**Hand-over note: ceiling-hung welding robot**

I visited a firm that rents out complete welding cells. It wants a six-axis arc-welding arm, torch included, that hangs from the ceiling and leaves the floor to the fixtures. Units change hands every few weeks and get knocked and snagged. We expect to build 400 a year.

**What it must do**
- Reach 1410 mm from the base axis to the wrist centre. Carry 6 kg, torch included.
- Weld straight seams up to 400 mm long on a table at either side, 700 mm out and 1080 mm below the ceiling. Change tables within 2 s.
- Return to a taught point within 0.1 mm.
- Weigh no more than 165 kg.

**What it must fit**
- Four M16 studs on a 290 mm square, in a plate 400 mm square.
- The firm's cabinets: 200 V drives, 3 kW.
- Tool face ISO 9409-1-40-4-M6, so that other tools fit.
- A 31 degree MIG torch for 1.2 mm wire, on a hose pack with an M12 x 1.5 end. Welding current is up to 350 A and must not enter the arm, even if one insulator fails.

**What renters do to it**
- They run the torch into the work. The arm must stop before the torch bends.
- They pull on cables. The main run along the arm must stand 200 N.
- If the control fails, a swing must end before the cables tear.
- Spatter, dust and splashes: IP54.

**Service**
- Greasing, re-zeroing and cable work must be possible with the arm hung.
- It must not lose its position count in a 15-minute service stop with the supply off.

**Money and shop**
- Factory cost of about 9,000 dollars, without cabinet.
- We are a foundry and machine shop. Tooling for the whole arm may cost 60,000 dollars, and parts over about 700 mm long don't fit our milling machine.

## Design

## What the arm has to hold up

The worst pose is the arm straight out and level. I place the 6 kg load 100 mm in front of the tool face and 100 mm off its axis. The load alone then asks 6 × 9.81 × 1.42 = 84 N m of the shoulder. With the arm's own weight I estimate 355 N m there and 116 N m at the elbow, both to be measured.

A runaway base swing is the hardest blow. At 175°/s (3.05 rad/s) and an estimated 44 kg m², it carries ½ × 44 × 3.05² = 205 J. The motor's rotor, 1.9 kg and 68 mm across, adds about ¼ × 1.9 × (0.034 × 370)² = 75 J.

## One foot, two tables

| Choice | Taken | Alternative | Why it loses |
|---|---|---|---|
| Layout | Jointed arm | Gantry | It needs beams 2.8 m long for the same reach, and can't hang from one 290 mm square |
| Elbow drive | At the elbow | At the shoulder, with a parallel rod | It saves about 8 kg × 9.81 × 0.595 = 47 N m, but the rod can't follow the elbow's 253° of travel |
| Main cables | Outside the joints | Through hollow reducers | The motors move off their axes, and each needs another gear pair |
| Wrist motors | In the wrist and hand | In the forearm, with nested shafts and bevel gears | The motors add only 1.16 kg × 9.81 × 1.2 = 14 N m at J2; the bevels add play and gears that we don't cut |

The links are 205 mm out to the shoulder, 595 mm to the elbow, then 135 mm across and 595 mm along to the wrist: 205 + 595 + √(595² + 135²) = 1410 mm.

The lower arm hangs to one side. Its inner face is 130 mm from the middle plane and the turret's side 93 mm. That leaves a 37 mm lane for the 28.5 mm cable conduit when the arm swings back.

## Six axes against their loads

J1 has no gravity load to take up play. A planetary gearhead with 3 arcminutes of play would leave the wrist loose by 1.2 mm at full reach. J1 to J3 therefore get cycloidal reducers, 121:1. J4 to J6 get strain-wave units, 80:1, 80:1 and 50:1.

| Axis | Needed, N m | Rated / peak, N m | Full speed | Motor at that speed |
|---|---|---|---|---|
| J1 | acceleration only | 412 / 1029 | 175°/s | 3,530 rpm |
| J2 | 355 | 412 / 1029 | 175°/s | 3,530 rpm |
| J3 | 116 | 167 / 412 | 185°/s | 3,730 rpm |
| J4 | 14 | 34 / 74 | 330°/s | 4,400 rpm |
| J5 | 14 | 15 / 29 | 360°/s | 4,800 rpm |
| J6 | 6 | 7 / 23 | 600°/s | 5,000 rpm |

The motors stop at 5,000 rpm, so J6 has no speed in reserve. Each motor has a spring brake and a multi-turn encoder. J1 and J2 share one motor and reducer size, and J5 and J6 share a motor, which serves the cost aim.

## Iron above, aluminium below

The base and turret don't load J2, so they are ductile iron. J2 has 57 N m to spare, and 10 kg more at the elbow would use it up. Iron is 2.6 times as dense as aluminium, so every casting beyond J2 is A356-T6.

The lower arm is a box 48 mm thick with 6 mm faces. J2's peak torque gives about 1029 N m / 83 cm³ = 12 MPa in it, so stiffness matters more than strength. Two solid ribs stiffen it, with the conduit in the channel between them.

Six M14 screws hold the arm to J2's reducer at 76 kN each. Bare heads would press the aluminium at about 480 MPa. Hardened washers 28 mm across bring that to 180 MPa.

## Ten castings on 60,000 dollars

The budget allows 6,000 dollars a casting. That buys patterns and core boxes, not steel dies, so all ten are sand-cast. With two wrist covers an arm, 400 arms a year take 11 × 400 = 4,400 castings; the hours for that aren't worked out yet.

| Pieces | Material | Process | What it asks of the shape |
|---|---|---|---|
| Base, turret | ductile iron | sand cast, machined | draft, cored rooms |
| Lower arm, forearm, wrist fork, tilting body, covers, connector box, torch bracket | A356 | sand cast, machined | draft; walls mostly 4 to 8 mm |
| Drum cover, drum rim, skirt | stainless 304 | laser cut, rolled | one thickness |
| Duct cap, bracket arm, torch holder and clamps | 6061-T6 | milled from block | corners a cutter can reach |
| Motor flanges, pulleys and rings | 6061-T6 | turned | round seats |
| Bulkhead | 6061-T6 | laser cut, bored | flat plate |
| Panels, mark plate | 5052 | laser cut | flat |
| Straps, motor plates, shelf | S235 | laser cut | flat, one bend in the shelf |
| J4 shaft, seam ring, stub | C45 | turned | round |
| Tool flange | 42CrMo4 | turned | round |
| Insulating disc, torch jacket | phenolic laminate | turned | round |
| Torch body, diffuser | brass | turned | round |
| Torch neck | copper tube | bent | one bend |
| Belt guard | PA12 | sintered | none |
| Gaskets | nitrile rubber | die cut | flat |

The lower arm is 744 mm long and doesn't fit the milling machine. It is to be faced on a long-bed router, which we have yet to find, and drilled in a jig.

## Cables that turn with the arm

Six cables run from the connector box round J1 in a spring guard 30 mm across. The guard makes a half turn 185 mm high that rolls as the turret swings. Two trunks go on along the arm in one conduit, held by two straps. Its free loops should bend no tighter than 70 mm radius, against the 60 mm it is rated for.

J4's motor sits beside its shaft, on a 1:1 belt. On the axis it would block the shaft's 19 mm bore, through which the four wrist leads pass. A fixed hood and tube keep the forearm's cables off the belt and shaft.

## A torch that turns about its wire

The bracket puts the wire's end within 1 mm of J6's axis, 403 mm in front of the tool face. J6 can turn the torch and move the weld point by less than 2 mm.

A bought shock sensor gives way at 10 N m. The 18 × 3 mm copper neck, soft after brazing, bends at about 459 mm³ × 60 MPa = 28 N m.

Two barriers keep out the welding current: the torch's jacket and sleeve, and an 11 mm laminate disc at the tool face. The disc's screws sit in insulating bushes, and its two dowels in blind holes from opposite faces. The shock sensor's lead passes the disc, so its contact must be insulated from the sensor's housing, which the maker has to confirm.

## Building and serving it overhead

The turret, forearm drive and torch are built on the bench. The base takes the turret, then the lower arm, then the forearm with its wrist. The harness follows, then the rear and wrist covers and the torch.

J1's grease enters at the turret and leaves through a tube to the foot. The skirt's halves come off sideways and free the drum cover, which opens up the cable loop. Each axis has a pair of reamed holes for zeroing. The J4 drive slides out backward as one unit for a new belt.

A lithium cell keeps the position counts. While it is changed, a 1 F capacitor bridges 1 F × 0.5 V / 0.4 mA = 1,250 s.

## Check against the brief

| Target | Verdict |
|---|---|
| Reach 1410 mm, 6 kg | Reach met, as summed above. Load met by calculation, with the load centre up to 100 mm forward and 100 mm aside, but J5 is close to its limit: 6 × 9.81 × 0.22 = 13 N m and about 1 N m for the hand leave only 1 of its 15 N m. The hand must be weighed; if it's heavier, J5 needs a larger reducer |
| Seams at both tables | Met: 450 mm long; J5 bends to 95° |
| Table change in 2 s | Met by calculation: J1 turns 111° in about 0.8 s |
| Return within 0.1 mm | To be tested. About 1 arcminute of lost motion is 0.4 mm at full reach, so points must be approached from one side |
| 165 kg | Met by estimate, 147 kg; to be weighed |
| Studs and plate | Met: 330 mm foot, 18 mm holes on 290 mm |
| 200 V, 3 kW | Lifting takes about 1.8 kW; acceleration peaks to be tested |
| Tool face; torch, wire and hose end | Met as drawn: four M6 on a 40 mm circle round a 25 mm pilot; 31° neck, 1.2 mm tip, M12 x 1.5 thread |
| 350 A kept out | Two barriers; to be tested |
| Stop before the torch bends | The sensor trips first, at 10 against 28 N m; whether the arm then stops within the sensor's give is to be tested |
| 200 N on the cable run | Straps reach 89 MPa; plastic holders and fittings to be tested |
| Runaway swing | J1: to be tested, after the stop and studs are worked out again with the rotor's 75 J. For the arm's 205 J alone, a buffer stops it at 168° with about 40 kN, whose moment alone puts 9 kN of shear on each stud, and is then renewed. J2 to J6: missed, as only the controller limits them, so an overrun can tear live cables. Each needs a buffered stop that ends its swing before the cables tear; its place, strength and travel have to be worked out. A fixed stop needs an axis that turns less than once, so the controller holds J4 and J6 to 160° to either side, which leaves 360 − 2 × 160 = 40° for stop and buffer; the seams take them only 100° and 130° |
| IP54 | To be tested. The drum cover stops at the connector box, where the felt wiper would touch nothing and leave a gap of 1.5 mm or more. A rim bonded under the box completes the circle: it stands at 156 mm radius and the free felt at 154 mm, so the felt is squeezed by 156 − 154 = 2 mm there, as on the drum. A slot of 0.8 mm stays at each end of the rim. The felt lies across its lower part; the 203 − 198 = 5 mm above the felt are shut with liquid gasket, which is renewed whenever the drum cover has been off. The duct's drain has a labyrinth plug that keeps splashes out and still lets water out. The two fixture holes in the turret's rim are blind, as drilled through they would open the cable space |
| Service while hung | Met for zeroing, cable work and greasing J1 to J3. J6 has a grease port but no outlet, so its filling is to be tested. Missed for greasing J4 and J5, which have no grease port and must be opened. Each needs a plugged filling port and an outlet, reached from outside the forearm and the wrist fork; their ways into the reducers have to be worked out |
| 15 minutes without supply | Met by calculation, 20 minutes |
| 9,000 dollars | Not costed; served by shared drives, sand castings and outside cables |
| 60,000 dollars of tooling | Not costed; served by sand patterns |

Three more trade-offs remain. With this torch fitted, the controller stops J5 at 108° instead of 130°, or the bracket would meet the forearm. The side-hung arm sags an estimated 1.1 mm at full reach. Small shrinkage voids are likely in the rear cover, wrist covers, tilting body and torch bracket, so the first casting of each is cut open. Where voids show, its feeders or wall thicknesses must change.

The model that follows has neither the stops for J2 to J6 nor the grease ports for J4 and J5, and must not be released until these two misses are put right.

design.py (build123d, millimetres) builds the pieces and their assembly, and ends with product, the parts list, where each made piece names the folder of its shop programs. Its other words: bodies: what moves as one, the first standing still; joins: how the copies of a body hold; joints: a tree, each at 0 in the pose drawn; couples: gears, screws, belts and cables; cables: drawn only; order: each copy with the way it comes from, and how far; show: about six seconds of the product at work; stands: false if it is held, hung or bolted down; mounted: what a wall, door or bench holds; yearly: how many are made in a year; spec: the ratings, loads, sizes and flows of such a product; drives: what moves each axis; tools: tool points with their payload; unit: two parts of one bought reducer or screw. Part 1 of 5:

FILE: design.py
"""Ceiling-mounted six-axis arc-welding robot: 1410 reach, 6 kg payload, with a 31 degree MIG torch."""

from collections import namedtuple
from functools import cache
from math import asin, ceil, cos, degrees, radians, sin, tan

from build123d import *


# ---------------------------------------------------------------- axes and links
CEILING = 1200.7
SHOULDER_OUT, SHOULDER_DROP = 205, 415
ARM_LENGTH = 595
ELBOW_OFFSET, FOREARM_LENGTH = 135, 595
FLANGE_REACH = 97
J2_BACK, J3_CLOSED, J5_UP = 36.3, 35.2, 9.2
DRAFT = 1.5  # on the castings' sides
LEAD_IN = 0.5
PLAY = 0.04  # on the diameter of pilots and slip fits
BEARING_GRIP = 0.02  # bearing seats are N7
GASKET_THICK, GASKET_GAP = 1, 0.8  # flat gaskets, free and squeezed
PITCH = {3: 0.5, 4: 0.7, 5: 0.8, 6: 1, 8: 1.25, 10: 1.5, 12: 1.5, 13: 1, 14: 2, 16: 1.5, 32: 1.5}  # 12, 13, 16 and 32 are fine threads, as on glands and torch necks
CLEAR = {3: 3.4, 4: 4.5, 5: 5.5, 6: 6.6, 8: 9, 10: 11, 14: 15.5}
HEAD = {3: 5.5, 4: 7, 5: 8.5, 6: 10, 8: 13, 10: 16, 14: 21}
CYAN, TURQUOISE, ORANGE, GREY = "#3fdcea paint", "#14e8e0 paint", "#ffa51e paint", "#b9b9b0 paint"
AXES = {"+X": (1, 0, 0), "-X": (-1, 0, 0), "+Y": (0, 1, 0), "-Y": (0, -1, 0), "+Z": (0, 0, 1), "-Z": (0, 0, -1)}


# ---------------------------------------------------------------- sketches and features
def face(normal, x=0, y=0, z=0, across=None):
    """A work plane that looks along an axis; its first direction is x, or y on planes that look along x."""
    return Plane((x, y, z), x_dir=AXES[across or ("+Y" if "X" in normal else "+X")], z_dir=AXES[normal])


def polar(r, angle, u=0, v=0):
    return u + r * cos(radians(angle)), v + r * sin(radians(angle))


def heading(angle, rise=0):
    return Vector(*polar(cos(radians(rise)), angle), sin(radians(rise)))


def ring(d, count, start=0):
    return [polar(d / 2, start + 360 * k / count) for k in range(count)]


def grid(us, vs):
    return [(u, v) for u in us for v in vs]


def both(size):
    return -size, size


def span(u0, u1, v0, v1, r=0):
    return [(u0, v0, r), (u1, v0, r), (u1, v1, r), (u0, v1, r)]


def oblong(w, h, r=0):
    return span(-w / 2, w / 2, -h / 2, h / 2, r)


def inset(points, by):
    """A rounded rectangle about the origin, made smaller all round."""
    return [(u - (by if u > 0 else -by), v - (by if v > 0 else -by), r - by) for u, v, r in points]


def shifted(points, by):
    return [(p[0] + by[0], p[1] + by[1], *p[2:]) for p in points]


def about_u(half):
    """A closed outline from its half at positive v."""
    return half + [(p[0], -p[1], *p[2:]) for p in half[::-1] if p[1]]


def about_v(half):
    return half + [(-p[0], *p[1:]) for p in half[::-1] if p[0]]


def corners(points):
    """The corners (u, v, radius) of a closed outline, anticlockwise, each as start, middle, end and centre of its arc."""
    if sum(a[0] * b[1] - b[0] * a[1] for a, b in zip(points, points[1:] + points[:1])) < 0:
        points = points[::-1]
    found = []
    for before, here, after in zip(points[-1:] + points[:-1], points, points[1:] + points[:1]):
        p, r = Vector(*here[:2]), here[2] if len(here) > 2 else 0
        if not r:
            found.append((p, p, p, None))
            continue
        a, b = (Vector(*before[:2]) - p).normalized(), (Vector(*after[:2]) - p).normalized()
        half, inward = radians(a.get_angle(b)) / 2, (a + b).normalized()
        centre = p + inward * (r / sin(half))
        found.append((p + a * (r / tan(half)), centre - inward * r, p + b * (r / tan(half)), centre))
    return found


def outline(points):
    found, edges = corners(points), []
    for (start, middle, end, centre), following in zip(found, found[1:] + found[:1]):
        if centre is not None:
            edges.append(Edge.make_three_point_arc(start, middle, end))
        if (following[0] - end).length > 1e-5:
            edges.append(Edge.make_line(end, following[0]))
    return Face(Wire(edges))


def pad(points, on, amount, taper=0, mode=Mode.ADD):
    extrude(on * outline(points), amount, taper=taper, mode=mode)


def spun(profile, on=Plane.XY):
    """A profile of (radius, height) revolved about the plane's normal."""
    return Solid.revolve(Plane(on.origin, x_dir=on.x_dir, z_dir=-on.y_dir) * outline(profile), 360, Axis(on.origin, on.z_dir))


def turn(profile, on=Plane.XY, mode=Mode.ADD):
    revolve(Plane(on.origin, x_dir=on.x_dir, z_dir=-on.y_dir) * outline(profile), Axis(on.origin, on.z_dir), mode=mode)


def rounds(at, d, start, stop, on=Plane.XY, mode=Mode.ADD):
    add([Solid.make_cylinder(d / 2, stop - start, Plane(on.from_local_coords((u, v, start)), on.x_dir, on.z_dir)) for u, v in at], mode=mode)


def drafted(points, half, on=Plane.XZ, edge=0, taper=DRAFT):
    """An outline drawn to both sides of a parting plane, with draft and rounded edges."""
    with BuildPart() as side:
        pad(points, Plane.XY, half, taper)
        if edge:
            fillet(side.faces().sort_by(Axis.Z)[-1].edges(), edge)
        mirror(about=Plane.XY)
    return on.location * side.part


def barrel(r, half, edge=3):
    """The profile of a boss that is drawn to both sides of the parting."""
    return about_u([(0, half), (r - half * tan(radians(DRAFT)), half, edge), (r, 0)])


CENTRE = [(0, 0)]
CUT = Mode.SUBTRACT
# Machined features. Each lies on a plane that looks toward the tool; "above" is how far metal may stand over that plane.
Facing = namedtuple("Facing", "name on points above")
Pocket = namedtuple("Pocket", "name on points depth above", defaults=[0])
Seat = namedtuple("Seat", "name on d depth cored above fit lead_in", defaults=[0, 0, True, True])
LeadIn = namedtuple("LeadIn", "name on d")
Spigot = namedtuple("Spigot", "name on d depth out")
Holes = namedtuple("Holes", "name on at d depth kind through above point", defaults=["drill", False, 0, 140])
# A twin cable clip with one screw between its ways
Twin = namedtuple("Twin", "long wide high apart ways screw sunk")
LEAD_CLIP = Twin(10, 22, 7, 13, (4.5, 4.5), 4, 0)
# Corrugated polyurethane conduits NW 23, 12 and 7.5, and their fittings' thread, bore, neck, collar, socket depth and straight length
Conduit = namedtuple("Conduit", "d thread bore neck collar socket length")
ARM_CONDUIT, POWER_CONDUIT, SIGNAL_CONDUIT = Conduit(28.5, 32, 26, 36, 40, 18, 33), Conduit(15.8, 16, 11, 17, 22, 12, 24), Conduit(10, 12, 8, 13, 16, 10, 20)
RING_LONG, RING_RISE, RING_FOOT = 16, 22, 4  # the ring holders of the arm's conduit and of J1's loop
ZERO_PIN, WRIST_PIN, TOOL_MARK = 5, 4, 3  # each axis has a pair of reamed holes that line up at its zero


def drill_size(holes):
    return {"tap": round(holes.d - PITCH.get(holes.d, 0), 1), "ream": holes.d - 0.2}.get(holes.kind, holes.d)


def hole_depths(holes):
    """How deep the finished size goes, and how deep the drill's full diameter."""
    if holes.kind == "tap":
        thread = holes.depth + (2.2 * PITCH[holes.d] if holes.through else 0)
        return thread, thread + (0.5 if holes.through else 2 * PITCH[holes.d])
    full = holes.depth + (0.6 if holes.through else 0)
    return full, full + (1 if holes.kind == "ream" and holes.point == 140 else 0)


def machine(cuts):
    for cut in cuts:
        if isinstance(cut, Facing):
            pad(cut.points, cut.on, cut.above + 1, mode=CUT)
        elif isinstance(cut, Pocket):
            pad(cut.points, cut.on.offset(-cut.depth), cut.depth + cut.above + 1, mode=CUT)
        elif isinstance(cut, Spigot):
            r = cut.d / 2
            turn([(r - LEAD_IN - 1, 1), (r, -LEAD_IN), (r, -cut.depth), (cut.out / 2, -cut.depth), (cut.out / 2, 1)], cut.on, CUT)
        elif isinstance(cut, LeadIn):
            turn([(0, -2 * LEAD_IN), (cut.d / 2 - LEAD_IN, -2 * LEAD_IN), (cut.d / 2 + 2 * LEAD_IN, LEAD_IN), (0, LEAD_IN)], cut.on, CUT)
        elif isinstance(cut, Seat):
            r = cut.d / 2
            mouth = [(r, -LEAD_IN), (r + 2 * LEAD_IN, LEAD_IN), (0, LEAD_IN)] if cut.fit and cut.lead_in else [(r, cut.above + 1), (0, cut.above + 1)]
            turn([(0, -cut.depth), (r, -cut.depth), *mouth], cut.on, CUT)
        else:
            (full, drilled), r, core = hole_depths(cut), cut.d / 2, drill_size(cut) / 2
            tip = [(0, -full)] if cut.kind == "flat" else [(0, -drilled - core / tan(radians(cut.point / 2)))]
            pilot = [(core, -drilled), (core, -full)] if drilled > full else []
            hole = spun([*tip, *pilot, (r, -full), (r, cut.above + 0.2), (0, cut.above + 0.2)])
            add([cut.on.location * Pos(u, v) * hole for u, v in cut.at], mode=CUT)


def bolt_holes(name, on, at, thread, depth, sunk=0, above=0):
    """Clearance holes through a wall, counterbored if the heads are sunk."""
    heads = [Holes(name + ", heads", on, at, HEAD[thread] + (1 if thread < 14 else 2), sunk, "flat", above=above)] if sunk else []
    return [*heads, Holes(name, on.offset(-sunk), at, CLEAR[thread], depth - sunk, through=True)]


def cast_and_machined(outside, cores, cuts):
    with BuildPart() as piece:
        add(outside)
        for core in cores:
            add(core, mode=CUT)
        machine(cuts)
    return piece.part


def turned(profile, cuts=()):
    with BuildPart() as piece:
        turn(profile)
        machine(cuts)
    return piece.part


def plate(points, thickness, openings=(), cuts=()):
    """A flat piece. An opening is an outline, or (diameter, places) for round ones."""
    with BuildPart() as piece:
        pad(points, Plane.XY, thickness)
        for opening in openings:
            if isinstance(opening, tuple):
                rounds(opening[1], opening[0], 0, thickness, mode=CUT)
            else:
                pad(opening, Plane.XY, thickness, mode=CUT)
        machine(cuts)
    return piece.part


# ---------------------------------------------------------------- bought drives
Servo = namedtuple("Servo", "frame corners pilot nose circle screw flange shaft reach stator brake cap cap_length leads tap tap_depth")
SERVO_130 = Servo(130, 165, 110, 6, 145, 8, 12, 22, 55, 70, 35, 84, 43, (41, 127), 6, 16)
SERVO_80 = Servo(80, 105, 70, 3, 90, 5, 8, 19, 35, 80, 35, 64, 25, (66, 127), 6, 16)
SERVO_60 = Servo(60, 80, 50, 3, 70, 4, 6, 11, 30, 52, 27, 50, 18, (42, 88), 4, 8)
SERVO_40 = Servo(40, 54, 30, 2.5, 46, 4, 5, 8, 25, 52, 26, 36, 18, (45, 58), 3, 8)
Cycloid = namedtuple("Cycloid", "flange pilot carrier start stop length circle screw bolts bolt pin_at pin pinion hub")
CYCLOID_40 = Cycloid(190, 160, 134, 21, 45, 70, 175, 8, grid([0], both(43)) + grid(both(29.5), both(39)), 14, 49, 10, 24, 34)
CYCLOID_20 = Cycloid(145, 124, 100, 18, 38, 62, 133, 6, grid([0], both(32)) + grid(both(21), both(29)), 10, 36, 8, 18, 29)
Wave = namedtuple("Wave", "flange start stop front rear length circle screws output bolt_circle bolt bore cup")
WAVE_20 = Wave(90, 18, 34, 0, 68, 48, 80, 8, 70, 54, 5, 21, 52)
WAVE_17 = Wave(79, 16, 22, 62, 50, 23, 71, 6, 46, 34, 4, 0, 43)
WAVE_14 = Wave(73, 14, 28, 56, 38, 31, 65, 6, 40, 18, 3, 12, 35)
J6_PIN, J6_PIN_AT = 4, [(-16, 0)]  # a dowel in the output drives and clocks the tool flange
J6_HUB_FLOOR = 3  # the wave generator is drawn onto the end of the motor's shaft by a screw through this floor
CORD, GROOVE_WIDE, GROOVE_DEEP = 2, 2.8, 1.6  # O-rings
MOTOR_SEALS = {SERVO_130: (CORD, GROOVE_WIDE, GROOVE_DEEP), SERVO_80: (1.5, 2.1, 1.2)}  # they lie round the motor's pilot, in a recess of its seat
FLAT = 0.8  # on shafts, under set screws
KEY = 6
PLUG_THREAD, PLUG_STUB = 20, 8
SOCKET_FACE = 68
LUG_THICK, LUG_REACH, LUG_HIGH, EARTH_WASHER = 1, 9, 10, 1
# Hardened washers spread the carriers' screws, 76 kN on an M14 and 39 kN on an M10, to 180 MPa on their seats: bore, diameter, thickness, counterbore
LOAD_WASHERS = {14: (15, 28, 4, 28.5), 10: (10.5, 20, 3, 22)}


def servo_screws(s):
    return ring(s.circle, 4, 45)


def case_screws(unit):
    return ring(unit.circle, 16, 11.25) if isinstance(unit, Cycloid) else ring(unit.circle, unit.screws, 180 / unit.screws)


def output_screws(unit):
    return ring(unit.bolt_circle, 6)


def octagon(across, flat):
    return about_v(about_u([(flat / 2, across / 2), (across / 2, flat / 2)]))


def servo_shell(s, start, stop):
    """A length of the motor's body, fluted at its corners to pass the screws."""
    pad(octagon(s.frame, 0.54 * s.frame), face("-Z", z=-start), stop - start)
    rounds(servo_screws(s), HEAD[s.screw] + 1.5, -stop, -start, mode=CUT)


def servo_outlet(s, at, base):
    """A socket on the large motor; on the others a low lead plug, which is fitted before the motor goes in."""
    if s is SERVO_130:
        pad(oblong(36, 36, 4), face("+X", base - 1, z=-at), SOCKET_FACE - base + 1)
        rounds(CENTRE, PLUG_THREAD, -PLUG_STUB - 1, 0, face("+X", SOCKET_FACE, z=-at), CUT)
    else:
        pad(oblong(s.frame / 4, s.frame / 5, 1), face("+X", base - 1, z=-at), s.frame / 2 - base + 1 + s.frame / 12)


def make_stator(s):
    with BuildPart() as stator:
        servo_shell(s, s.flange, s.stator)
        pad(octagon(s.frame, s.corners * 2 ** 0.5 - 1.04 * s.frame), face("-Z"), s.flange)
        turn([(0, 0), (s.pilot / 2 - PLAY / 2, 0), (s.pilot / 2 - PLAY / 2, s.nose - LEAD_IN), (s.pilot / 2 - LEAD_IN, s.nose), (0, s.nose)])
        servo_outlet(s, s.leads[0], s.frame / 2)
        rounds(servo_screws(s), CLEAR[s.screw], -s.flange, 0, mode=CUT)
        rounds(CENTRE, s.shaft + 0.1, -s.stator, s.nose, mode=CUT)
        rounds(CENTRE, 0.52 * s.frame + 1, 4 - s.stator, -s.flange - 2, mode=CUT)
    return stator.part


def make_brake(s):
    with BuildPart() as brake:
        servo_shell(s, s.stator, s.stator + s.brake)
        if s is SERVO_40:
            servo_outlet(s, s.leads[1], s.frame / 2)
        rounds(CENTRE, s.shaft + 0.1, -s.stator - s.brake, -s.stator, mode=CUT)
        rounds(CENTRE, 0.7 * s.frame + 1, -s.stator - 9.3, -s.stator - 4.7, mode=CUT)
    return brake.part


def make_encoder(s):
    top = s.stator + s.brake
    with BuildPart() as encoder:
        pad(octagon(s.cap, (0.64 if s is SERVO_130 else 0.42) * s.cap), face("-Z", z=-top), s.cap_length)
        chamfer(encoder.faces().sort_by(Axis.Z)[0].edges(), 1)
        if s is not SERVO_40:
            servo_outlet(s, s.leads[1], s.cap / 2)
        rounds(CENTRE, 0.7 * s.cap, -top - 12, -top, mode=CUT)
    return encoder.part


def make_rotor(s):
    """Shaft, magnet core, brake disc and code disc."""
    top, r = s.stator + s.brake, s.shaft / 2
    with BuildPart() as rotor:
        turn([(0, -top - 7), (r, -top - 7), (r, s.reach - LEAD_IN), (r - LEAD_IN, s.reach), (0, s.reach)])
        rounds(CENTRE, 0.52 * s.frame, 4.1 - s.stator, -s.flange - 2.1)
        rounds(CENTRE, 0.7 * s.frame, -s.stator - 9, -s.stator - 5)
        rounds(CENTRE, 0.6 * s.cap, -top - 7, -top - 5.5)
        if s.frame >= 80:
            pad(span(r - 2, r + 2.5, *both(KEY / 2)), face("+Z", z=s.nose + 5), s.reach - s.nose - 7)
        else:
            pad(span(r - FLAT, r + 1, *both(r)), face("+Z", z=s.nose + 0.3), s.reach, mode=CUT)
        rounds(CENTRE, s.tap, s.reach - s.tap_depth, s.reach, mode=CUT)
    return rotor.part


def make_cycloid_case(c):
    """Pin ring with the main bearings' outer races; z runs from the output face toward the motor."""
    r, bore, end = c.pilot / 2 - PLAY / 2, c.carrier / 2 + 0.05, c.length - 4
    with BuildPart() as case:
        turn([(bore, 4), (r - 1, 4), (r, 5), (r, c.start), (c.flange / 2, c.start), (c.flange / 2, c.stop), (r, c.stop), (r, end - 1), (r - 1, end), (bore, end),
              (bore, c.stop + 6), (bore - 6, c.stop), (bore - 6, c.start), (bore, c.start - 6)])
        turn(span(c.pilot / 2 - GROOVE_DEEP, r + 1, c.stop + 6, c.stop + 6 + GROOVE_WIDE), mode=CUT)
        rounds(case_screws(c), CLEAR[c.screw], c.start, c.stop, mode=CUT)
    return case.part


def make_cycloid_carrier(c):
    r, bore, mesh = c.carrier / 2 - PLAY / 2, c.hub / 2 + 3, c.pinion / 2 + 0.1
    with BuildPart() as carrier:
        turn([(bore, 0), (r - 1, 0), (r, 1), (r, c.start - 6), (r - 6, c.start), (r - 6, c.stop), (r, c.stop + 6), (r, c.length), (bore, c.length),
              (bore, 24), (mesh, 24), (mesh, 8), (bore, 8)])
        turn(span(c.carrier / 2 - 5, c.carrier / 2 - 5 + GROOVE_WIDE, 0, GROOVE_DEEP), mode=CUT)
        rounds(c.bolts, c.bolt, 0, c.bolt + 10, mode=CUT)
        rounds([(c.pin_at, 0)], c.pin + PLAY, 0, 12, mode=CUT)
        rounds([(-c.pin_at, 0)], 6, 0, c.length, mode=CUT)  # grease way
    return carrier.part


def make_input_gear(c, s, motor_face):
    floor, top = motor_face - s.reach, motor_face - s.nose - 2
    with BuildPart() as gear:
        turn([(5.5, 8), (c.pinion / 2, 8), (c.pinion / 2, floor - 12), (c.hub / 2, floor - 8), (c.hub / 2, top), (s.shaft / 2 + LEAD_IN, top), (s.shaft / 2 + 0.01, top - LEAD_IN),
              (s.shaft / 2 + 0.01, floor), (CLEAR[6] / 2, floor), (CLEAR[6] / 2, floor - 8), (5.5, floor - 8)])
        pad(span(0, s.shaft / 2 + 2.7, *both(KEY / 2 + 0.02)), face("+Z", z=floor), top - floor, mode=CUT)
    return gear.part


def wave_race(w):
    """Radius of the crossed-roller bearing, and where it lies along the unit."""
    return (31, 23) if w is WAVE_20 else (w.output / 2, 7)


def make_wave_case(w):
    (race, at), cup, wall = wave_race(w), w.cup / 2 + 0.1, w.length - 2.5
    shaft = {WAVE_20: 16.05, WAVE_17: 4.05, WAVE_14: 7.05}[w]
    nose = [(race + 0.05, 3), (w.front / 2 - LEAD_IN, 3), (w.front / 2 - PLAY / 2, 3.5), (w.front / 2 - PLAY / 2, w.start)] if w.front else [(race + 0.05, w.start)]
    with BuildPart() as case:
        turn([*nose, (w.flange / 2 - PLAY / 2, w.start), (w.flange / 2 - PLAY / 2, w.stop), (w.rear / 2 - PLAY / 2, w.stop), (w.rear / 2 - PLAY / 2, w.length - LEAD_IN),
              (w.rear / 2 - LEAD_IN, w.length), (shaft, w.length), (shaft, wall), (cup, wall), (cup, at + 4.1), (race + 0.05, at + 4.1),
              (race + 0.05, at + 2.5), (race + 2.55, at), (race + 0.05, at - 2.5)])
        rounds(case_screws(w), CLEAR[4], w.start, w.stop, mode=CUT)
    return case.part


def make_wave_output(w):
    """Inner ring of the crossed-roller bearing, with the flexspline's cup."""
    (race, at), r, cup, end = wave_race(w), w.output / 2 - PLAY / 2, w.cup / 2, w.length - 3
    land = [(r, w.start - 0.3), (race, w.start - 0.3)] if w is WAVE_20 else []
    with BuildPart() as output:
        turn([(w.bore / 2, 0), (r - LEAD_IN, 0), (r, LEAD_IN), *land, (race, at - 2.45), (race + 2.45, at), (race, at + 2.45), (race, at + 4), (cup, at + 4),
              (cup, end), (cup - 0.6, end), (cup - 0.6, at + 4), (w.bore / 2, at + 4)])
        rounds(output_screws(w), w.bolt, 0, w.bolt + 6 if w.bolt != 4 else 9.5, mode=CUT)
        if w is WAVE_14:
            rounds(J6_PIN_AT, J6_PIN + PLAY / 2, 0, 6, mode=CUT)
    return output.part


def make_wave_generator(w):
    cam, end = w.cup / 2 - 0.7, w.length - 3
    with BuildPart() as generator:
        if w is WAVE_20:
            turn([(w.bore / 2, 28), (16, 28), (16, end - 8), (cam, end - 8), (cam, end), (16, end), (16, J4_SOCKET), (w.bore / 2, J4_SOCKET)])
            with BuildSketch(face("+Z", z=J4_SOCKET - DOG_LENGTH)):
                Circle(JOURNAL / 2 + PLAY / 2)
                Rectangle(DOG_FLATS + 0.1, 40, mode=Mode.INTERSECT)
            extrude(amount=DOG_LENGTH, mode=CUT)
        elif w is WAVE_17:
            turn([(0, end - 7), (cam, end - 7), (cam, end), (4, end), (4, 39), (0, 39)])
            pad(span(4 - FLAT, 5, -4, 4), face("+Z", z=w.length + 1), 20, mode=CUT)
        else:
            nose, hub = J6_SHAFT_END - J6_HUB_FLOOR, w.bore / 2 - 0.5
            turn([(CLEAR[3] / 2, nose), (hub, nose), (hub, end - 8), (cam, end - 8), (cam, end), (7, end), (7, w.length), (CLEAR[3] / 2, w.length)])
            with BuildSketch(face("+Z", z=J6_SHAFT_END)):
                Circle(SERVO_40.shaft / 2 + 0.01)
                with Locations((SERVO_40.shaft / 2 - FLAT + 2.02, 0)):
                    Rectangle(4, 10, mode=CUT)
            extrude(amount=w.length, mode=CUT)
    return generator.part


# ---------------------------------------------------------------- standard parts
@cache
def make_screw(standard, d, length):
    with BuildPart() as screw:
        top = {"ISO4762": d, "ISO7380": 0.55 * d, "ISO4026": 0}[standard]
        head = {"ISO4762": [(d / 2, 0), (HEAD.get(d, d) / 2, 0), (HEAD.get(d, d) / 2, 0.9 * d), (0.44 * HEAD.get(d, d), top)],
                "ISO7380": [(d / 2, 0), (0.95 * d, 0), (0.95 * d, 0.08 * d), (0.86 * d, 0.22 * d), (0.39 * d, top)], "ISO4026": [(d / 2, 0)]}[standard]
        turn([(0, -length), (0.42 * d, -length), (d / 2, 0.08 * d - length), *head, (0, top)])
        pad(ring({"ISO4762": 0.95, "ISO7380": 0.7, "ISO4026": 0.58}[standard] * d, 6), face("-Z", z=top), 0.4 * d, mode=CUT)
    return screw.part


def make_dowel(d, length):
    return turned([(0, 0), (0.4 * d, 0), (d / 2, 0.1 * d), (d / 2, length - 0.1 * d), (0.4 * d, length), (0, length)])


def make_o_ring(bore, cord=CORD):
    with BuildPart() as seal:
        Torus((bore + cord) / 2, cord / 2)
    return seal.part


def make_sleeve(bore, d, length):
    return turned(span(bore / 2, d / 2, 0, length))


def make_gland(thread, across, height):
    with BuildPart() as gland:
        turn([(0, -8), (thread / 2, -8), (thread / 2, 7), (across / 2 + 1, 7), (across / 2 + 1, height, 4), (0, height)])
        pad(ring(across / cos(radians(30)), 6), Plane.XY, 3.5)
        rounds(CENTRE, thread / 2, -8, height, mode=CUT)
    return gland.part


def make_nut(thread, across, height):
    return plate(ring(across / cos(radians(30)), 6), height, [(thread, CENTRE)])


def make_earth_lug():
    with BuildPart() as lug:
        pad(span(-5, LUG_REACH + 3, -5, 5, 4.5), Plane.XY, LUG_THICK)
        rounds([(LUG_REACH, 0)], 5, 0, LUG_HIGH)
        rounds(CENTRE, 4.3, 0, LUG_THICK, mode=CUT)
    return lug.part


def make_grommet(d, wall, ways):
    """A split rubber plug with a lip on each side of the wall, and a way (u, v, diameter) for each cable."""
    with BuildPart() as grommet:
        turn([(0, -wall - 2), (d / 2 - 0.5, -wall - 2), (d / 2 + 0.8, -wall), (d / 2 + 0.2, -wall), (d / 2 + 0.2, 0), (d / 2 + 2, 0), (d / 2 + 2, 2, 1), (0, 2)])
        for u, v, size in ways:
            rounds([(u, v)], size, -wall - 2, 2, mode=CUT)
    return grommet.part


def make_insert(d, length, ways):
    """A split rubber plug that is squeezed into a hole, and grips each cable in a way (u, v, diameter)."""
    with BuildPart() as insert:
        rounds(CENTRE, d + 0.6, 0, length)
        for u, v, size in ways:
            rounds([(u, v)], size, 0, length, mode=CUT)
    return insert.part


def make_twin_clamp(c):
    """The cables run along x; the first way lies toward +y."""
    with BuildPart() as clamp:
        pad([(-c.wide / 2, 0), (c.wide / 2, 0), (c.wide / 2, c.high, c.high / 3), (-c.wide / 2, c.high, c.high / 3)], face("+X", -c.long / 2), c.long)
        for side, d in zip((1, -1), c.ways):
            rounds([(side * c.apart / 2, c.high / 2)], d, -c.long / 2, c.long / 2, face("+X"), CUT)
        machine(bolt_holes("screw", face("+Z", z=c.high), CENTRE, c.screw, c.high, c.sunk))
    return clamp.part


def make_clinch_nut():
    return turned([(2, -0.9), (2.7, -0.9), (2.7, 0), (3.95, 0), (3.95, 2), (2, 2)])


def make_elbow(d, rise, tail, collar, tie_bar=False):
    """An angled plug: it stands on z = 0, and its tail points along +x at the height rise."""
    bend = d / 2 + 2
    with BuildPart() as elbow:
        turn([(0, -PLUG_STUB), (PLUG_THREAD / 2, -PLUG_STUB), (PLUG_THREAD / 2, 0), (d / 2, 0), (d / 2, rise - bend), (0, rise - bend)])
        if rise - bend > 14:
            pad(ring(d + 7, 12, 15), face("+Z", z=2), min(rise - bend - 4, 26))
        with BuildSketch(face("+Z", z=rise - bend)):
            Circle(d / 2 - 0.5)
        revolve(axis=Axis((bend, 0, rise - bend), (0, 1, 0)), revolution_arc=90)
        step, r = (tail - bend) / 5, collar / 2
        turn([(0, 0), (d / 2, 0), (d / 2, step), (r, step), (r, 2 * step), (r - 3, 2 * step), (r - 3, 3 * step), (r, 3 * step), (r, 5 * step - 2), (r - 2, 5 * step),
              (r - 7, 5 * step), (r - 7, 4 * step), (0, 4 * step)], face("+X", bend, z=rise))
        if tie_bar:
            pad([(-6, rise - 5), (-44, rise - 28), (-41, rise - 33), (-39, rise - 32), (-40.5, rise - 29), (-5, rise - 8)], face("-Y", y=6), 12)
    return elbow.part


def fitting_foot(c, height):
    """A conduit fitting's thread, spanner flats and neck."""
    turn([(0, -PLUG_STUB), (c.thread / 2, -PLUG_STUB), (c.thread / 2, 0), (c.neck / 2, 0), (c.neck / 2, height), (0, height)])
    pad(ring((c.neck + 2) / cos(radians(30)), 6), Plane.XY, c.thread / 4)
    rounds(CENTRE, c.bore, -PLUG_STUB, height, mode=CUT)


def fitting_collar(c, collar, on, length):
    """The ribbed collar that locks a conduit in its socket."""
    step, r, nick = length / 5, collar / 2, collar / 16
    turn([(c.bore / 2, 0), (c.neck / 2, 0), (c.neck / 2, step), (r, step), (r, 2 * step), (r - nick, 2 * step), (r - nick, 3 * step), (r, 3 * step), (r, length - nick), (r - nick, length),
          (c.d / 2, length), (c.d / 2, length - c.socket), (c.bore / 2, length - c.socket)], on)


def make_conduit_fitting(c):
    with BuildPart() as fitting:
        fitting_foot(c, c.thread / 4)
        fitting_collar(c, c.collar, face("+Z", z=c.thread / 4), c.length - c.thread / 4)
    return fitting.part


Elbow = namedtuple("Elbow", "conduit rise bend tail collar")
TURRET_ELBOW, POWER_ELBOW, SIGNAL_ELBOW = Elbow(ARM_CONDUIT, 36, 22, 72, 50), Elbow(POWER_CONDUIT, 38, 20, 40, 22), Elbow(SIGNAL_CONDUIT, 22, 16, 32, 16)


def make_conduit_elbow(e):
    """It stands on z = 0, and its tail points along +x at the height rise."""
    with BuildPart() as elbow:
        fitting_foot(e.conduit, e.rise - e.bend)
        with BuildSketch(face("+Z", z=e.rise - e.bend)):
            Circle(e.conduit.neck / 2 - 0.5)
            Circle(e.conduit.bore / 2, mode=CUT)
        revolve(axis=Axis((e.bend, 0, e.rise - e.bend), (0, 1, 0)), revolution_arc=90)
        fitting_collar(e.conduit, e.collar, face("+X", e.bend, z=e.rise), e.tail - e.bend)
    return elbow.part


def make_ring_holder(d):
    """A ring with a snap-on half, on a foot for one sunk screw; what it holds runs along x."""
    with BuildPart() as holder:
        pad(oblong(RING_LONG, 18), Plane.XY, RING_RISE)
        rounds([(0, RING_RISE)], d + 7, *both(RING_LONG / 2), face("+X"))
        rounds([(0, RING_RISE)], d, *both(RING_LONG / 2), face("+X"), CUT)
        rounds(CENTRE, CLEAR[5], 0, RING_FOOT, mode=CUT)
        rounds(CENTRE, 10.5, RING_FOOT, 2 * RING_RISE, mode=CUT)
    return holder.part


def make_receptacle(d, height, flange, rear, pins):
    """A round socket, held from behind a panel by a square flange on z = 0."""
    with BuildPart() as socket:
        turn([(0, -rear), (d / 2 - 2, -rear), (d / 2 - 2, 0), (d / 2, 0), (d / 2, height - 1), (d / 2 - 1, height), (d / 2 - 2.5, height), (d / 2 - 2.5, height - 10), (0, height - 10)])
        pad(oblong(flange, flange, 3), face("-Z"), 4)
        pad(span(d / 2 - 4, d / 2 - 2, -1, 1), face("+Z", z=height - 10), 9)  # key
        rounds(ring(0.5 * d, pins) + CENTRE, d / 16, height - 10, height - 3)
        rounds(flange_screws(flange), 3, -4, 0, mode=CUT)
    return socket.part


def flange_screws(flange):
    return grid(both(flange / 2 - 4), both(flange / 2 - 4))


# ---------------------------------------------------------------- base
FOOT, FOOT_THICK = 330, 20
ANCHORS, JACKING_SCREWS = grid(both(145), both(145)), grid(both(123), both(150))
DRUM, DRUM_SHEET, DRUM_TOP, DRUM_END = 312, 1.5, 27, 198
DRUM_LAP, LAP_MARGIN = 13, 3  # its round part reaches on into the skirt, where a felt wiper runs on it
RIM_TOP, RIM_STEP, RIM_TONGUE, RIM_GAP = 188, 198.3, 38.5, 0.8  # under the box a rim completes the circle for the felt
TURRET_FACE, TURRET_RIM, J1_MOTOR_FACE = 215, 227, 337
J1_OUTPUT = TURRET_FACE - CYCLOID_40.stop
PEDESTAL_SEAT = J1_OUTPUT - 20
BOX_FRONT, BOX_HALF, BOX_END = 122, 98, 195
BOX_SCREWS, BOX_DOWELS = grid([147], (-75, -25, 25, 75)), grid([147], both(50))  # they carry the stop's load into the foot
BOX_WALL, GROMMET_HOLE, GROMMET_WALL = 158, 46, 8  # the wall that shuts the inlets and the battery off from the drum
BOX_WAY = face("-X", BOX_WALL, -35, -64)
# J1's rolling loop runs round the pedestal, from a holder under the foot to one in the turret's trough; angles are from the back
LOOP_GUARD, LOOP_BORE, LOOP_RADIUS, LOOP_START, LOOP_TURN, LOOP_LOW = 30, 27, 128, -55, -150, 228
FOOT_SEAT, TROUGH_SEAT = (Plane((*polar(LOOP_RADIUS, LOOP_START), -depth), x_dir=heading(LOOP_START + 90 * up), z_dir=(0, 0, up)) for depth, up in ((FOOT_THICK + 1, -1), (240, 1)))
BOX_EARTH_AT, BOX_EARTH_DEEP = (-79, -25), 45
DRUM_SCREWS = grid([130], (30, 80, 131, 182))
STOP_AT, STOP_SCREWS, STOP_DOWEL = 193, grid([5], both(12)), [(-9, 0)]
J1_ZERO_AT = 182
# J1's old grease and its air leave at the top of the reducer, by a tube through the pedestal's hollow to a port in the foot's far side
GREASE_TUBE, GREASE_BORE, GREASE_BEND, GREASE_DEPTH = 8, 6, 40, 11
GREASE_PORT = face("+Y", -CYCLOID_40.pin_at, FOOT / 2, -GREASE_DEPTH)
NIPPLE_HIGH, NIPPLE_SOCKET, PORT_HIGH, PORT_THREAD = 18, 14, 10, 12
PANEL = Plane((278, 0, -130), x_dir=(0, 1, 0), z_dir=(cos(radians(30)), 0, -sin(radians(30))))
PANEL_WIDE, PANEL_HIGH, PANEL_THICK = 204, 162, 4
PANEL_SCREWS = grid(both(95), (-74, 0, 74)) + grid([0], both(74))
POWER_INLET, SIGNAL_INLET = (0, 18), (0, -41)
POWER_SHELL, POWER_FLANGE, SIGNAL_SHELL, SIGNAL_FLANGE = 46, 54, 22, 32
BATTERY_BOARD, BATTERY_BOARD_AT, BATTERY_POSTS = (48, 84), (58, 0), grid(both(20), both(38))
CELL_PEGS = [(15, 23.2), (3, -23.2)]


@cache
def base_outside():
    with BuildPart() as base:
        pad(oblong(FOOT, FOOT, 20), face("-Z", z=3), FOOT_THICK + 4, DRAFT)
        turn([(141, 20), (162.5, 20), (162.5, 21), (159.3, 21, 2.5), (159, 33), (147, 33), (146, 21, 4), (141, 21)], face("-Z"))
        turn([(0, 15), (102, 15), (102, 21), (93, 21, 8), (72, J1_OUTPUT + 5, 2), (0, J1_OUTPUT + 5)], face("-Z"))  # pedestal
        pad(span(111, 163.5, *both(BOX_HALF + 4), 10), face("-Z", z=-FOOT_THICK), 3, 5)  # the box's seat
    return base.part


@cache
def base_core():
    # The pedestal's hollow and the relief in the mounting face
    with BuildPart() as core:
        turn([(0, -43), (140, -43), (144, -2.5), (140, -2.5), (138, 9, 4), (100, 9, 4), (98, -2.5), (86, -2.5), (65, PEDESTAL_SEAT - 2, 3), (0, PEDESTAL_SEAT - 2)], face("-Z"))
        pad([(-14, -2.5), (14, -2.5), (17, 10), (-17, 10)], face("+Y", -CYCLOID_40.pin_at, 72), 68, mode=CUT)  # a bridge across the relief, for the grease way
    return core.part


BASE_CUTS = [
    Facing("mounting face", face("+Z"), oblong(FOOT + 4, FOOT + 4), 3),
    Holes("anchor holes", face("+Z"), ANCHORS, 18, FOOT_THICK + 1, through=True),
    Holes("jacking screws", face("+Z"), JACKING_SCREWS, 10, FOOT_THICK + 1, "tap", True),
    Holes("locating holes", face("+Z"), grid(both(100), [150]), 10, 12, "ream"),
    *bolt_holes("box screws", face("+Z"), BOX_SCREWS, 10, FOOT_THICK + 1, 11),
    Holes("box dowels", face("+Z"), BOX_DOWELS, 10, FOOT_THICK + 1, "ream", True),
    Holes("washer and nipple seats", face("+Z", z=2 - PEDESTAL_SEAT), [*CYCLOID_40.bolts, (-CYCLOID_40.pin_at, 0)], LOAD_WASHERS[14][3], 2, "flat", above=1),
    Holes("anchor seats", face("-Z", z=0.5 - FOOT_THICK), ANCHORS, 32, 0, "flat", above=2),
    Facing("pedestal", face("-Z", z=-J1_OUTPUT - 2), oblong(170, 170), 3),
    Seat("carrier recess", face("-Z", z=-J1_OUTPUT - 2), CYCLOID_40.carrier, 2),
    Holes("carrier screws", face("-Z", z=-J1_OUTPUT), CYCLOID_40.bolts, CLEAR[14], 20, through=True),
    Holes("carrier dowel", face("-Z", z=-J1_OUTPUT), [(CYCLOID_40.pin_at, 0)], CYCLOID_40.pin, 14, "ream"),
    Holes("grease outlet", face("-Z", z=-J1_OUTPUT), [(-CYCLOID_40.pin_at, 0)], 10, 22, "tap", True),
    Spigot("drum seat", face("-Z", z=-33), DRUM - 2 * DRUM_SHEET - 0.2, 33 - DRUM_TOP, DRUM + 12),
    Pocket("box seat", face("-Z", z=-FOOT_THICK), span(110, 180, *both(BOX_HALF + 6), 11), 0, 13),
]


BASE_JIG = [Holes("grease port", GREASE_PORT, CENTRE, 12, PORT_THREAD + 3, "tap"), Holes("grease way", GREASE_PORT, CENTRE, GREASE_TUBE + 1, 100, through=True),
            Holes("front mark", face("-Y", y=-159.5, z=-24), CENTRE, 4, 2, point=118), Holes("loop holder", FOOT_SEAT, CENTRE, 5, 12, "tap", True)]


def make_base():
    return cast_and_machined(base_outside(), [base_core()], BASE_CUTS + BASE_JIG)


def make_grease_nipple():
    with BuildPart() as nipple:
        turn([(0, -10), (5, -10), (5, 0), (7, 0), (7, NIPPLE_HIGH, 1), (0, NIPPLE_HIGH)])
        pad(ring(16.2, 6), Plane.XY, 6)
        rounds(CENTRE, GREASE_BORE, -10, NIPPLE_HIGH, mode=CUT)
        rounds(CENTRE, GREASE_TUBE, NIPPLE_HIGH - NIPPLE_SOCKET, NIPPLE_HIGH, mode=CUT)
    return nipple.part


def make_grease_port():
    return turned([(GREASE_TUBE / 2, -PORT_THREAD), (6, -PORT_THREAD), (6, 0), (7.5, 0), (7.5, PORT_HIGH, 1), (4, PORT_HIGH), (4, 0), (GREASE_BORE / 2, 0), (GREASE_BORE / 2, -2), (GREASE_TUBE / 2, -2)])


def make_grease_tube():
    start = NIPPLE_HIGH - NIPPLE_SOCKET - PEDESTAL_SEAT
    with BuildPart() as tube:
        with BuildLine(Plane.YZ) as path:
            FilletPolyline((0, start), (0, -GREASE_DEPTH), (FOOT / 2 - 2, -GREASE_DEPTH), radius=GREASE_BEND)
        with BuildSketch(Plane.XY.offset(start)):
            Circle(GREASE_TUBE / 2)
            Circle(GREASE_BORE / 2, mode=CUT)
        sweep(path=path.line)
    return tube.part


def on_panel(v, w):
    """A point of the box's side view, given up the connector plate and out from it."""
    p = PANEL.from_local_coords((0, v, w))
    return p.X, p.Z


@cache
def box_outside():
    with BuildPart() as box:
        add(drafted([(BOX_FRONT - 2, -16), (250, -16), on_panel(78, -6), on_panel(-71, -6), (228, -BOX_END - 3.5), (BOX_FRONT - 2, -BOX_END - 3.5)], BOX_HALF))
        add(drafted([on_panel(v, w) for v, w, _ in span(*both(PANEL_HIGH / 2 + 1), -13, 4)], PANEL_WIDE / 2))
    return box.part


@cache
def box_cores():
    # The sealed room for the inlets' leads and the battery, and the harness way before it
    front, rear = BOX_WALL - 1.5, BOX_WALL + GROMMET_WALL - 1.5
    with BuildPart() as room:
        add(drafted([(rear, -27), (246, -27), on_panel(66, -14), on_panel(-62, -14), (226, 12 - BOX_END), (rear, 12 - BOX_END)], BOX_HALF - 6, edge=4))
        add(drafted([on_panel(v, w) for v, w, _ in span(-64, 66, -25, 30)], BOX_HALF - 11))
        rounds(STOP_SCREWS, 20, 5, 28, face("+Z", STOP_AT, z=-BOX_END), CUT)
        rounds(STOP_DOWEL, 22, 5, 19, face("+Z", STOP_AT, z=-BOX_END), CUT)
        rounds(shifted([BOX_EARTH_AT], (-6.5, 0)), 24, -BOX_EARTH_DEEP - 15, 2 - BOX_EARTH_DEEP, PANEL, CUT)
    with BuildPart() as way:
        add(drafted(span(90, front, 12 - BOX_END, -37), BOX_HALF - 12))
        with BuildPart(mode=Mode.PRIVATE) as notch:  # the harness swings through here with the turret
            add(drafted(span(92, 170, -BOX_END - 20, -170), BOX_HALF - 13))
            rounds(CENTRE, DRUM - 4, -BOX_END - 21, -139, mode=Mode.INTERSECT)
        add(notch.part)
    return room.part, way.part


BOX_CUTS = [
    Facing("top face", face("+Z", z=-FOOT_THICK), span(BOX_FRONT - 5, 262, *both(BOX_HALF + 2)), 4),
    Holes("foot screws", face("+Z", z=-FOOT_THICK), BOX_SCREWS, 10, 19.5, "tap", True),
    Holes("foot dowels", face("+Z", z=-FOOT_THICK), BOX_DOWELS, 10, 12, "ream"),
    Pocket("stop seat", face("-Z", STOP_AT, z=-BOX_END), oblong(44, 56, 9), 0, 4),
    Seat("rim seat", face("-Z", z=-RIM_TOP), DRUM + PLAY, 0, above=11, fit=False),
    Holes("stop screws", face("-Z", STOP_AT, z=-BOX_END), STOP_SCREWS, 10, 20.5, "tap"),
    Holes("stop dowel", face("-Z", STOP_AT, z=-BOX_END), STOP_DOWEL, 12, 13, "ream"),
    Facing("plate seat", PANEL, oblong(PANEL_WIDE + 4, PANEL_HIGH + 6), 4),
    Holes("plate screws", PANEL, PANEL_SCREWS, 5, 9.5, "tap"),
    Holes("earth seat", PANEL.offset(-BOX_EARTH_DEEP), [BOX_EARTH_AT], 14, 0, "flat", above=2),
    Seat("grommet seat", BOX_WAY, GROMMET_HOLE + 5, 0, above=3, fit=False),
    Seat("grommet hole", BOX_WAY, GROMMET_HOLE, GROMMET_WALL + 1, fit=False),
]
BOX_JIG = [
    Holes("earth screw", PANEL.offset(-BOX_EARTH_DEEP), [BOX_EARTH_AT], 4, 9.5, "tap"),
    Holes("drum screws, far side", face("+Y", y=BOX_HALF), DRUM_SCREWS, 4, 8.5, "tap"),
    Holes("drum screws, near side", face("-Y", y=-BOX_HALF), [(x, -d) for x, d in DRUM_SCREWS], 4, 8.5, "tap"),
]


def make_connector_box():
    return cast_and_machined(box_outside(), box_cores(), BOX_CUTS + BOX_JIG)


PANEL_OUTLINE = oblong(PANEL_WIDE, PANEL_HIGH, 3)
INLET_SCREWS = shifted(flange_screws(POWER_FLANGE), POWER_INLET) + shifted(flange_screws(SIGNAL_FLANGE), SIGNAL_INLET)
EARTH_AT = (-55, 30)
PANEL_OPENINGS = [(CLEAR[5], PANEL_SCREWS), (POWER_SHELL + 0.5, [POWER_INLET]), (SIGNAL_SHELL + 0.5, [SIGNAL_INLET])]
PANEL_CUTS = [Holes("socket screws", face("+Z", z=PANEL_THICK), INLET_SCREWS, CLEAR[3], PANEL_THICK, through=True),
              Holes("standoffs", face("+Z", z=PANEL_THICK), shifted(BATTERY_POSTS, BATTERY_BOARD_AT), 4.2, PANEL_THICK, "ream", True),
              Holes("earth screw", face("+Z", z=PANEL_THICK), [EARTH_AT], 4, PANEL_THICK, "tap", True)]
PLATE_GASKET = (PANEL_OUTLINE, GASKET_THICK, [span(-87, 87, -64, 66, 4), (CLEAR[5], PANEL_SCREWS)])


def make_connector_plate():
    return plate(PANEL_OUTLINE, PANEL_THICK, PANEL_OPENINGS, PANEL_CUTS)


def make_plate_gasket():
    return plate(*PLATE_GASKET)


DRUM_BEND, DRUM_LAND, DRUM_TAB, DRUM_TAB_TOP = 2, 2, 138, FOOT_THICK + 1


def drum_tangent():
    """The angle from the back at which the rolled part ends and a short land leads to the tab's bend."""
    low, high = 20, 60
    for _ in range(40):
        angle = (low + high) / 2
        y = (DRUM / 2 + DRUM_BEND) * sin(radians(angle)) - DRUM_LAND * cos(radians(angle))
        low, high = (angle, high) if y < BOX_HALF + DRUM_SHEET + DRUM_BEND else (low, angle)
    return angle


def make_drum_cover():
    angle, r, t = drum_tangent(), DRUM / 2, DRUM_SHEET
    land = Vector(*polar(DRUM_LAND, angle - 90))
    centre = Vector(*polar(r + DRUM_BEND, angle)) + land
    with BuildPart() as cover:
        with BuildSketch(face("+Z", z=-DRUM_END)):
            with BuildLine():
                for skin, bend in ((r, DRUM_BEND), (r - t, DRUM_BEND + t)):
                    arc = ThreePointArc((-skin, 0), (0, skin), polar(skin, angle))
                    flat = Line(arc @ 1, arc @ 1 + land)
                    knee = TangentArc(flat @ 1, centre - Vector(0, bend), tangent=land)
                    Line(knee @ 1, (DRUM_TAB, centre.Y - bend))
                Line((DRUM_TAB, BOX_HALF), (DRUM_TAB, BOX_HALF + t))
                Line((-r, 0), (t - r, 0))
            make_face()
        extrude(amount=DRUM_END - DRUM_TOP)
        pad(span(centre.X + 2, DRUM_TAB, BOX_HALF, BOX_HALF + t), face("+Z", z=-DRUM_TOP), DRUM_TOP - DRUM_TAB_TOP)
        revolve(Plane.XZ * outline(span(-r, t - r, -DRUM_END - DRUM_LAP, -DRUM_END)), -Axis.Z, 180 - angle - degrees(LAP_MARGIN / r))
        rounds(DRUM_SCREWS, CLEAR[4], 0, BOX_HALF + 3, face("+Y"), CUT)
        mirror(about=Plane.XZ)
    return cover.part


def make_drum_rim():
    """It goes in after the drum cover, and nearly meets the ends of its round part; liquid gasket shuts the slots above the felt."""
    r = DRUM / 2
    end = drum_tangent() + degrees((LAP_MARGIN - RIM_GAP) / r)
    with BuildPart() as rim:
        for angle, top, low in ((RIM_TONGUE, RIM_TOP, RIM_STEP), (end, RIM_STEP, DRUM_END + DRUM_LAP)):
            revolve(Plane.XZ * outline(span(r - DRUM_SHEET, r, -low, -top)), Axis.Z, angle)
        mirror(about=Plane.XZ)
    return rim.part


# The buffer meets the block's flank on the flat, at 168 degrees. An overrun at full speed and reach, 205 J, gives about 40 kN:
# the dowel takes it into the box, the sleeve is crushed and is then renewed.
STOP_HIGH, STOP_SUNK = 28, 11
STOP_OUTLINE = about_u([(-18, 20, 2), (4, 26, 2), (16, 18, 1)])
STOP_CUTS = [*bolt_holes("screws", face("+Z", z=STOP_HIGH), STOP_SCREWS, 10, STOP_HIGH, STOP_SUNK), Holes("dowel", face("-Z"), STOP_DOWEL, 12, 12, "ream"),
             Holes("zeroing pin", face("+Z", z=STOP_HIGH), [(J1_ZERO_AT - STOP_AT, 0)], ZERO_PIN, 8, "ream")]


def make_stop_block():
    return plate(STOP_OUTLINE, STOP_HIGH, cuts=STOP_CUTS)


# The buffer is a sleeve over a class 12.9 M14 screw and its hardened spacer
POST_SPACER = 12


def make_stop_buffer():
    return turned([(HEAD[14] / 2 - 0.4, 0), (16, 0), (16, 26, 2), (HEAD[14] / 2 - 0.4, 26)])


# ---------------------------------------------------------------- turret
TURRET, SKIRT, SKIRT_TOP = 328, 325, 200
SKIRT_ARC = 179.8  # the skirt is two like halves, which come off sideways and free the drum cover
SKIRT_SCREWS = (25, 155, 205, 335)

WIPER_TOP, WIPER_HIGH, WIPER_THICK = 202, 8, 7  # the felt is squeezed to 5, which takes up the drum's run-out
SKIRT_SCREW_DEPTH = 221
SHOULDER, SHOULDER_HALF, NECK_HALF = 208, 56, 47
J2_FLANGE_SEAT, J2_MOTOR_FACE = -34, 58
J2_OUTPUT = J2_FLANGE_SEAT - CYCLOID_40.start
BUFFER_AT, TURRET_PINS = -182, [(J1_ZERO_AT, 0), polar(156.5, 135), polar(156.5, 225)]
J2_ZERO_OUT, J2_ZERO_DOWN, LUG_HALF = 28, 106.5, 12  # from the axis
CONE_RUN = heading(220, 35)  # the arm's conduit leaves its holder on the cone this way
CONE_SEAT = Plane((-53, -118, -292), x_dir=CONE_RUN, z_dir=CONE_RUN.cross(Vector(AXES["-Y"])).cross(CONE_RUN))
DUCT_FACE, CAP_HIGH = 297, 53
CAP_SCREWS = grid((102, 132), both(57))
CONDUIT_AT, CONDUIT_HEADING = (138, -15), 227
# The motors' leads leave the duct and its cap on the far side
CAP_HALF, ENCODER_OUTLET, DRAIN_AT = 64, (128, 36), (110, -37)
DUCT_OUTLET, CAP_OUTLETS = face("+Y", 100, 90, -272), [face("+Y", 117, CAP_HALF, z) for z in (38, 16)]
J1_GREASE = face("+Y", y=101, z=-298)
# Bosses on the gear room's floor run into its wall, and keep the J1 motor's screw holes blind
GEAR_ROOM_FLOOR, MOTOR_BOSS, MOTOR_BOSS_HIGH, MOTOR_BOSS_DRAFT = 321, span(-12, 30, *both(12), 11), 5, 20


def shoulder(normal, y):
    return face(normal, -SHOULDER_OUT, y, -SHOULDER_DROP)


@cache
def turret_outside():
    side = face("+Y")
    with BuildPart() as turret:
        turn([(0, 250), (127.5, 250), (93, 334), (93, 450), (0, 450)], face("-Z"))
        add(drafted([(-150, 240), (113, 240), (77, 345), (77, 460), (-150, 460)], 140, side), mode=Mode.INTERSECT)
        pad(about_u([(-170, NECK_HALF), (-60, NECK_HALF)]), face("-Z", z=-252), 190)
        blend = [e for e in turret.edges() if abs(abs(e.center().Y) - NECK_HALF) < 0.01 and -125 < e.center().X < -70 and -441 < e.center().Z < -253]
        fillet(blend, 22)
        add(drafted([(-148, 245), (-158, 266), (-250, 324), (-200, 420), (-84, 443), (150, 460), (150, 245)], 140, side, taper=1), mode=Mode.INTERSECT)
        add(drafted([(-140, 235), (-156, 262), (-247, 322), (-205, 415), (-125, 415), (-125, 235)], NECK_HALF, side))
        turn([(0, TURRET_FACE - 3), (TURRET / 2, TURRET_FACE - 3), (TURRET / 2, 241, 4), (143, 250, 20), (121, 264), (0, 264)], face("-Z"))
        turn(barrel(SHOULDER / 2, SHOULDER_HALF + 3, 5), shoulder("+Y", 0))
        with BuildPart(mode=Mode.PRIVATE) as duct:
            pad(about_u([(30, 90), (116, 90, 10), (165.5, 38, 90)]), face("-Z", z=-232), 72)
            add(drafted(span(20, 166, 228, DUCT_FACE + 4), 95, side), mode=Mode.INTERSECT)
        add(duct.part)
        add(drafted([(-199, 224), (-150, 224), (-150, 248), (-192, 246), (-199, 240)], 26, side, 2))  # buffer lug
        add(drafted([(155, 224), (187, 224), (187, 243), (168, 250), (155, 258)], 10, side, 2))  # zero mark of J1
        add(drafted(span(-244, -222, 505, 529), LUG_HALF, side, 2))  # zero mark of J2
        with BuildPart(mode=Mode.PRIVATE) as boss:
            turn([(0, 85), (14.5, 85), (13, 130), (0, 130)], face("-Y", CONE_SEAT.origin.X, z=CONE_SEAT.origin.Z))
            split(bisect_by=CONE_SEAT, keep=Keep.BOTTOM)
        add(boss.part)
    return turret.part


@cache
def turret_cores():
    # The gear room with the harness way, the motor's well, the shoulder's bore and the pocket in its neck
    side = face("+Y")
    with BuildPart() as gear_room:
        turn([(0, 205), (77, 205), (77, 266, 6), (104, 276, 6), (85, GEAR_ROOM_FLOOR, 8), (52, GEAR_ROOM_FLOOR), (52, 350), (0, 350)], face("-Z"))
        pad([(-150, 200), (125, 200), (72, 330), (72, 360), (-150, 360)], side.offset(-150), 300, mode=Mode.INTERSECT)
        rounds(CENTRE, 22, -12, 8, J1_GREASE, CUT)
        for x, y in servo_screws(SERVO_130):
            pad(MOTOR_BOSS, Plane((x, y, -GEAR_ROOM_FLOOR), x_dir=(x, y, 0), z_dir=AXES["+Z"]), MOTOR_BOSS_HIGH, MOTOR_BOSS_DRAFT, CUT)
        turn([(0, 185), (176, 193), (176, TURRET_FACE - 4), (170, TURRET_FACE - 3), (0, TURRET_FACE - 3)], face("-Z"))
        turn([(102, 205), (151, 205), (151, 233, 5), (114, 254, 5), (102, 254, 5)], face("-Z"))
        rounds(CENTRE, 25, -16, 0, TROUGH_SEAT, CUT)
        with BuildPart(mode=Mode.PRIVATE) as duct:
            pad(about_u([(62, 81), (110, 81, 10), (156, 34, 60)]), face("-Z", z=-205), 78)
            turn([(0, 200), (102, 200), (102, 262), (112, 272), (106, 290), (0, 290)], face("-Z"), CUT)
        add(duct.part)
        pad(about_u([(106, 49, 8), (140, 49, 8), (154, 24, 8)]), face("-Z", z=-275), 24)
        add(drafted(span(104, 156, DUCT_FACE + 1.5, DUCT_FACE + 24), 52, side))
    with BuildPart() as well:
        turn([(0, 340), (97, 340), (97, 462), (0, 470)], face("-Z"))
        pad([(-110, 468), (-38, 384, 150), (35, 346, 150), (110, 345), (110, 480), (-110, 480)], side.offset(-100), 200, mode=Mode.INTERSECT)
        turn([(0, J1_MOTOR_FACE + 3), (86, J1_MOTOR_FACE + 3), (86, 460), (0, 460)], face("-Z"))
        add(gear_room.part)
    with BuildPart() as bore:
        turn([(0, -90), (75, -90), (77, -60), (77, J2_FLANGE_SEAT + 3), (96.5, J2_FLANGE_SEAT + 3), (96.5, 60), (94, 90), (0, 90)], shoulder("+Y", 0))
    with BuildPart() as pocket:
        pad([(-150, 270, 6), (-196, 300, 4), (-160, 308), (-116, 342, 4), (-133, 272, 6)], face("+Y", y=10 - NECK_HALF), 2 * NECK_HALF + 20, 1)
    return well.part, bore.part, pocket.part


def radial(r, angle, z):
    return Plane((*polar(r, angle), z), x_dir=(0, 0, 1), z_dir=(*polar(1, angle), 0))


TURRET_CUTS = [
    Facing("reducer face", face("+Z", z=-TURRET_FACE), oblong(TURRET + 4, TURRET + 4), 3),
    Seat("J1 reducer pilot", face("+Z", z=-TURRET_FACE), CYCLOID_40.pilot, 24, 154),
    Spigot("skirt seat", face("+Z", z=-TURRET_FACE), SKIRT - 2 * DRUM_SHEET - 0.2, TURRET_RIM - TURRET_FACE, 404),
    Holes("J1 case screws", face("+Z", z=-TURRET_FACE), case_screws(CYCLOID_40), 8, 19, "tap"),
    Holes("stop post", face("+Z", z=-TURRET_RIM), [(BUFFER_AT, 0)], 14, 20, "tap", True),
    Holes("J1 zeroing pin", face("+Z", z=-TURRET_RIM), TURRET_PINS[:1], ZERO_PIN, 20, "ream", True),
    Holes("fixture holes", face("+Z", z=-TURRET_FACE), TURRET_PINS[1:], 5, 16),
    Seat("J1 motor face", face("-Z", z=-J1_MOTOR_FACE), 168, 0, 104, 3, False),
    Seat("J1 motor's O-ring", face("-Z", z=-J1_MOTOR_FACE), SERVO_130.pilot + 2 * GROOVE_WIDE, GROOVE_DEEP, 104, lead_in=False),
    Seat("J1 motor pilot", face("-Z", z=GROOVE_DEEP - J1_MOTOR_FACE), SERVO_130.pilot, 8 - GROOVE_DEEP, 104),
    Pocket("cap seat", face("-Z", z=-DUCT_FACE), span(94.5, 180, -72, 72, 11), 0, 4),
    Seat("shoulder, near face", shoulder("-Y", -SHOULDER_HALF), SHOULDER + 2, 0, 150, 3, False),
    Seat("shoulder, far face", shoulder("+Y", SHOULDER_HALF), SHOULDER + 2, 0, 180, 3, False),
    Seat("J2 reducer face", shoulder("+Y", J2_FLANGE_SEAT), 192, 0, 154, 3, False),
    Seat("J2 reducer pilot", shoulder("+Y", J2_FLANGE_SEAT), CYCLOID_40.pilot, SHOULDER_HALF + J2_FLANGE_SEAT + 1, 154),
    Holes("grease inlet, spot face", J1_GREASE, CENTRE, 18, 0, "flat", above=11),
    Holes("grease inlet", J1_GREASE, CENTRE, 10, 12, "tap", True),
]
TURRET_JIG = [
    Holes("J1 motor screws", face("-Z", z=-J1_MOTOR_FACE), servo_screws(SERVO_130), 8, 12, "tap"),
    Holes("cap screws", face("-Z", z=-DUCT_FACE), CAP_SCREWS, 5, 10, "tap"),
    Holes("J2 case screws", shoulder("+Y", J2_FLANGE_SEAT), case_screws(CYCLOID_40), 8, 14.5, "tap"),
    Holes("J2 zeroing pin", shoulder("-Y", -LUG_HALF), [(-J2_ZERO_OUT, -J2_ZERO_DOWN)], ZERO_PIN, 2 * LUG_HALF, "ream", True),
    *[Holes("ring holder", seat, CENTRE, 5, 9.5, "tap") for seat in (CONE_SEAT, TROUGH_SEAT)],
    Holes("J1 power outlet", DUCT_OUTLET, CENTRE, POWER_CONDUIT.thread, 9, "tap", True),
    *[Holes("skirt screw", radial(SKIRT / 2 - DRUM_SHEET - 0.1, a, -SKIRT_SCREW_DEPTH), CENTRE, 3, 6, "tap") for a in SKIRT_SCREWS],
]


def make_turret():
    return cast_and_machined(turret_outside(), turret_cores(), TURRET_CUTS + TURRET_JIG)


SKIRT_CUTS = [Holes("screw", radial(SKIRT / 2, a, -SKIRT_SCREW_DEPTH), CENTRE, CLEAR[3], DRUM_SHEET, through=True) for a in SKIRT_SCREWS if a < SKIRT_ARC]


def make_skirt():
    with BuildPart() as half:
        revolve(Plane.XZ.rotated((0, 0, 90 - SKIRT_ARC / 2)) * outline(span(SKIRT / 2 - DRUM_SHEET, SKIRT / 2, -TURRET_RIM, -SKIRT_TOP)), Axis.Z, SKIRT_ARC)
        machine(SKIRT_CUTS)
    return half.part


def make_skirt_wiper():
    r = SKIRT / 2 - DRUM_SHEET
    with BuildPart() as half:
        revolve(Plane.XZ * outline([(r - WIPER_THICK, 0), (r, 0), (r, WIPER_HIGH), (r - WIPER_THICK + 3, WIPER_HIGH), (r - WIPER_THICK, WIPER_HIGH - 3)]), Axis.Z, 180)
    return half.part


CAP_OUTLINE = about_u([(95, CAP_HALF, 8), (140, CAP_HALF, 3), (165, 25, 3)])
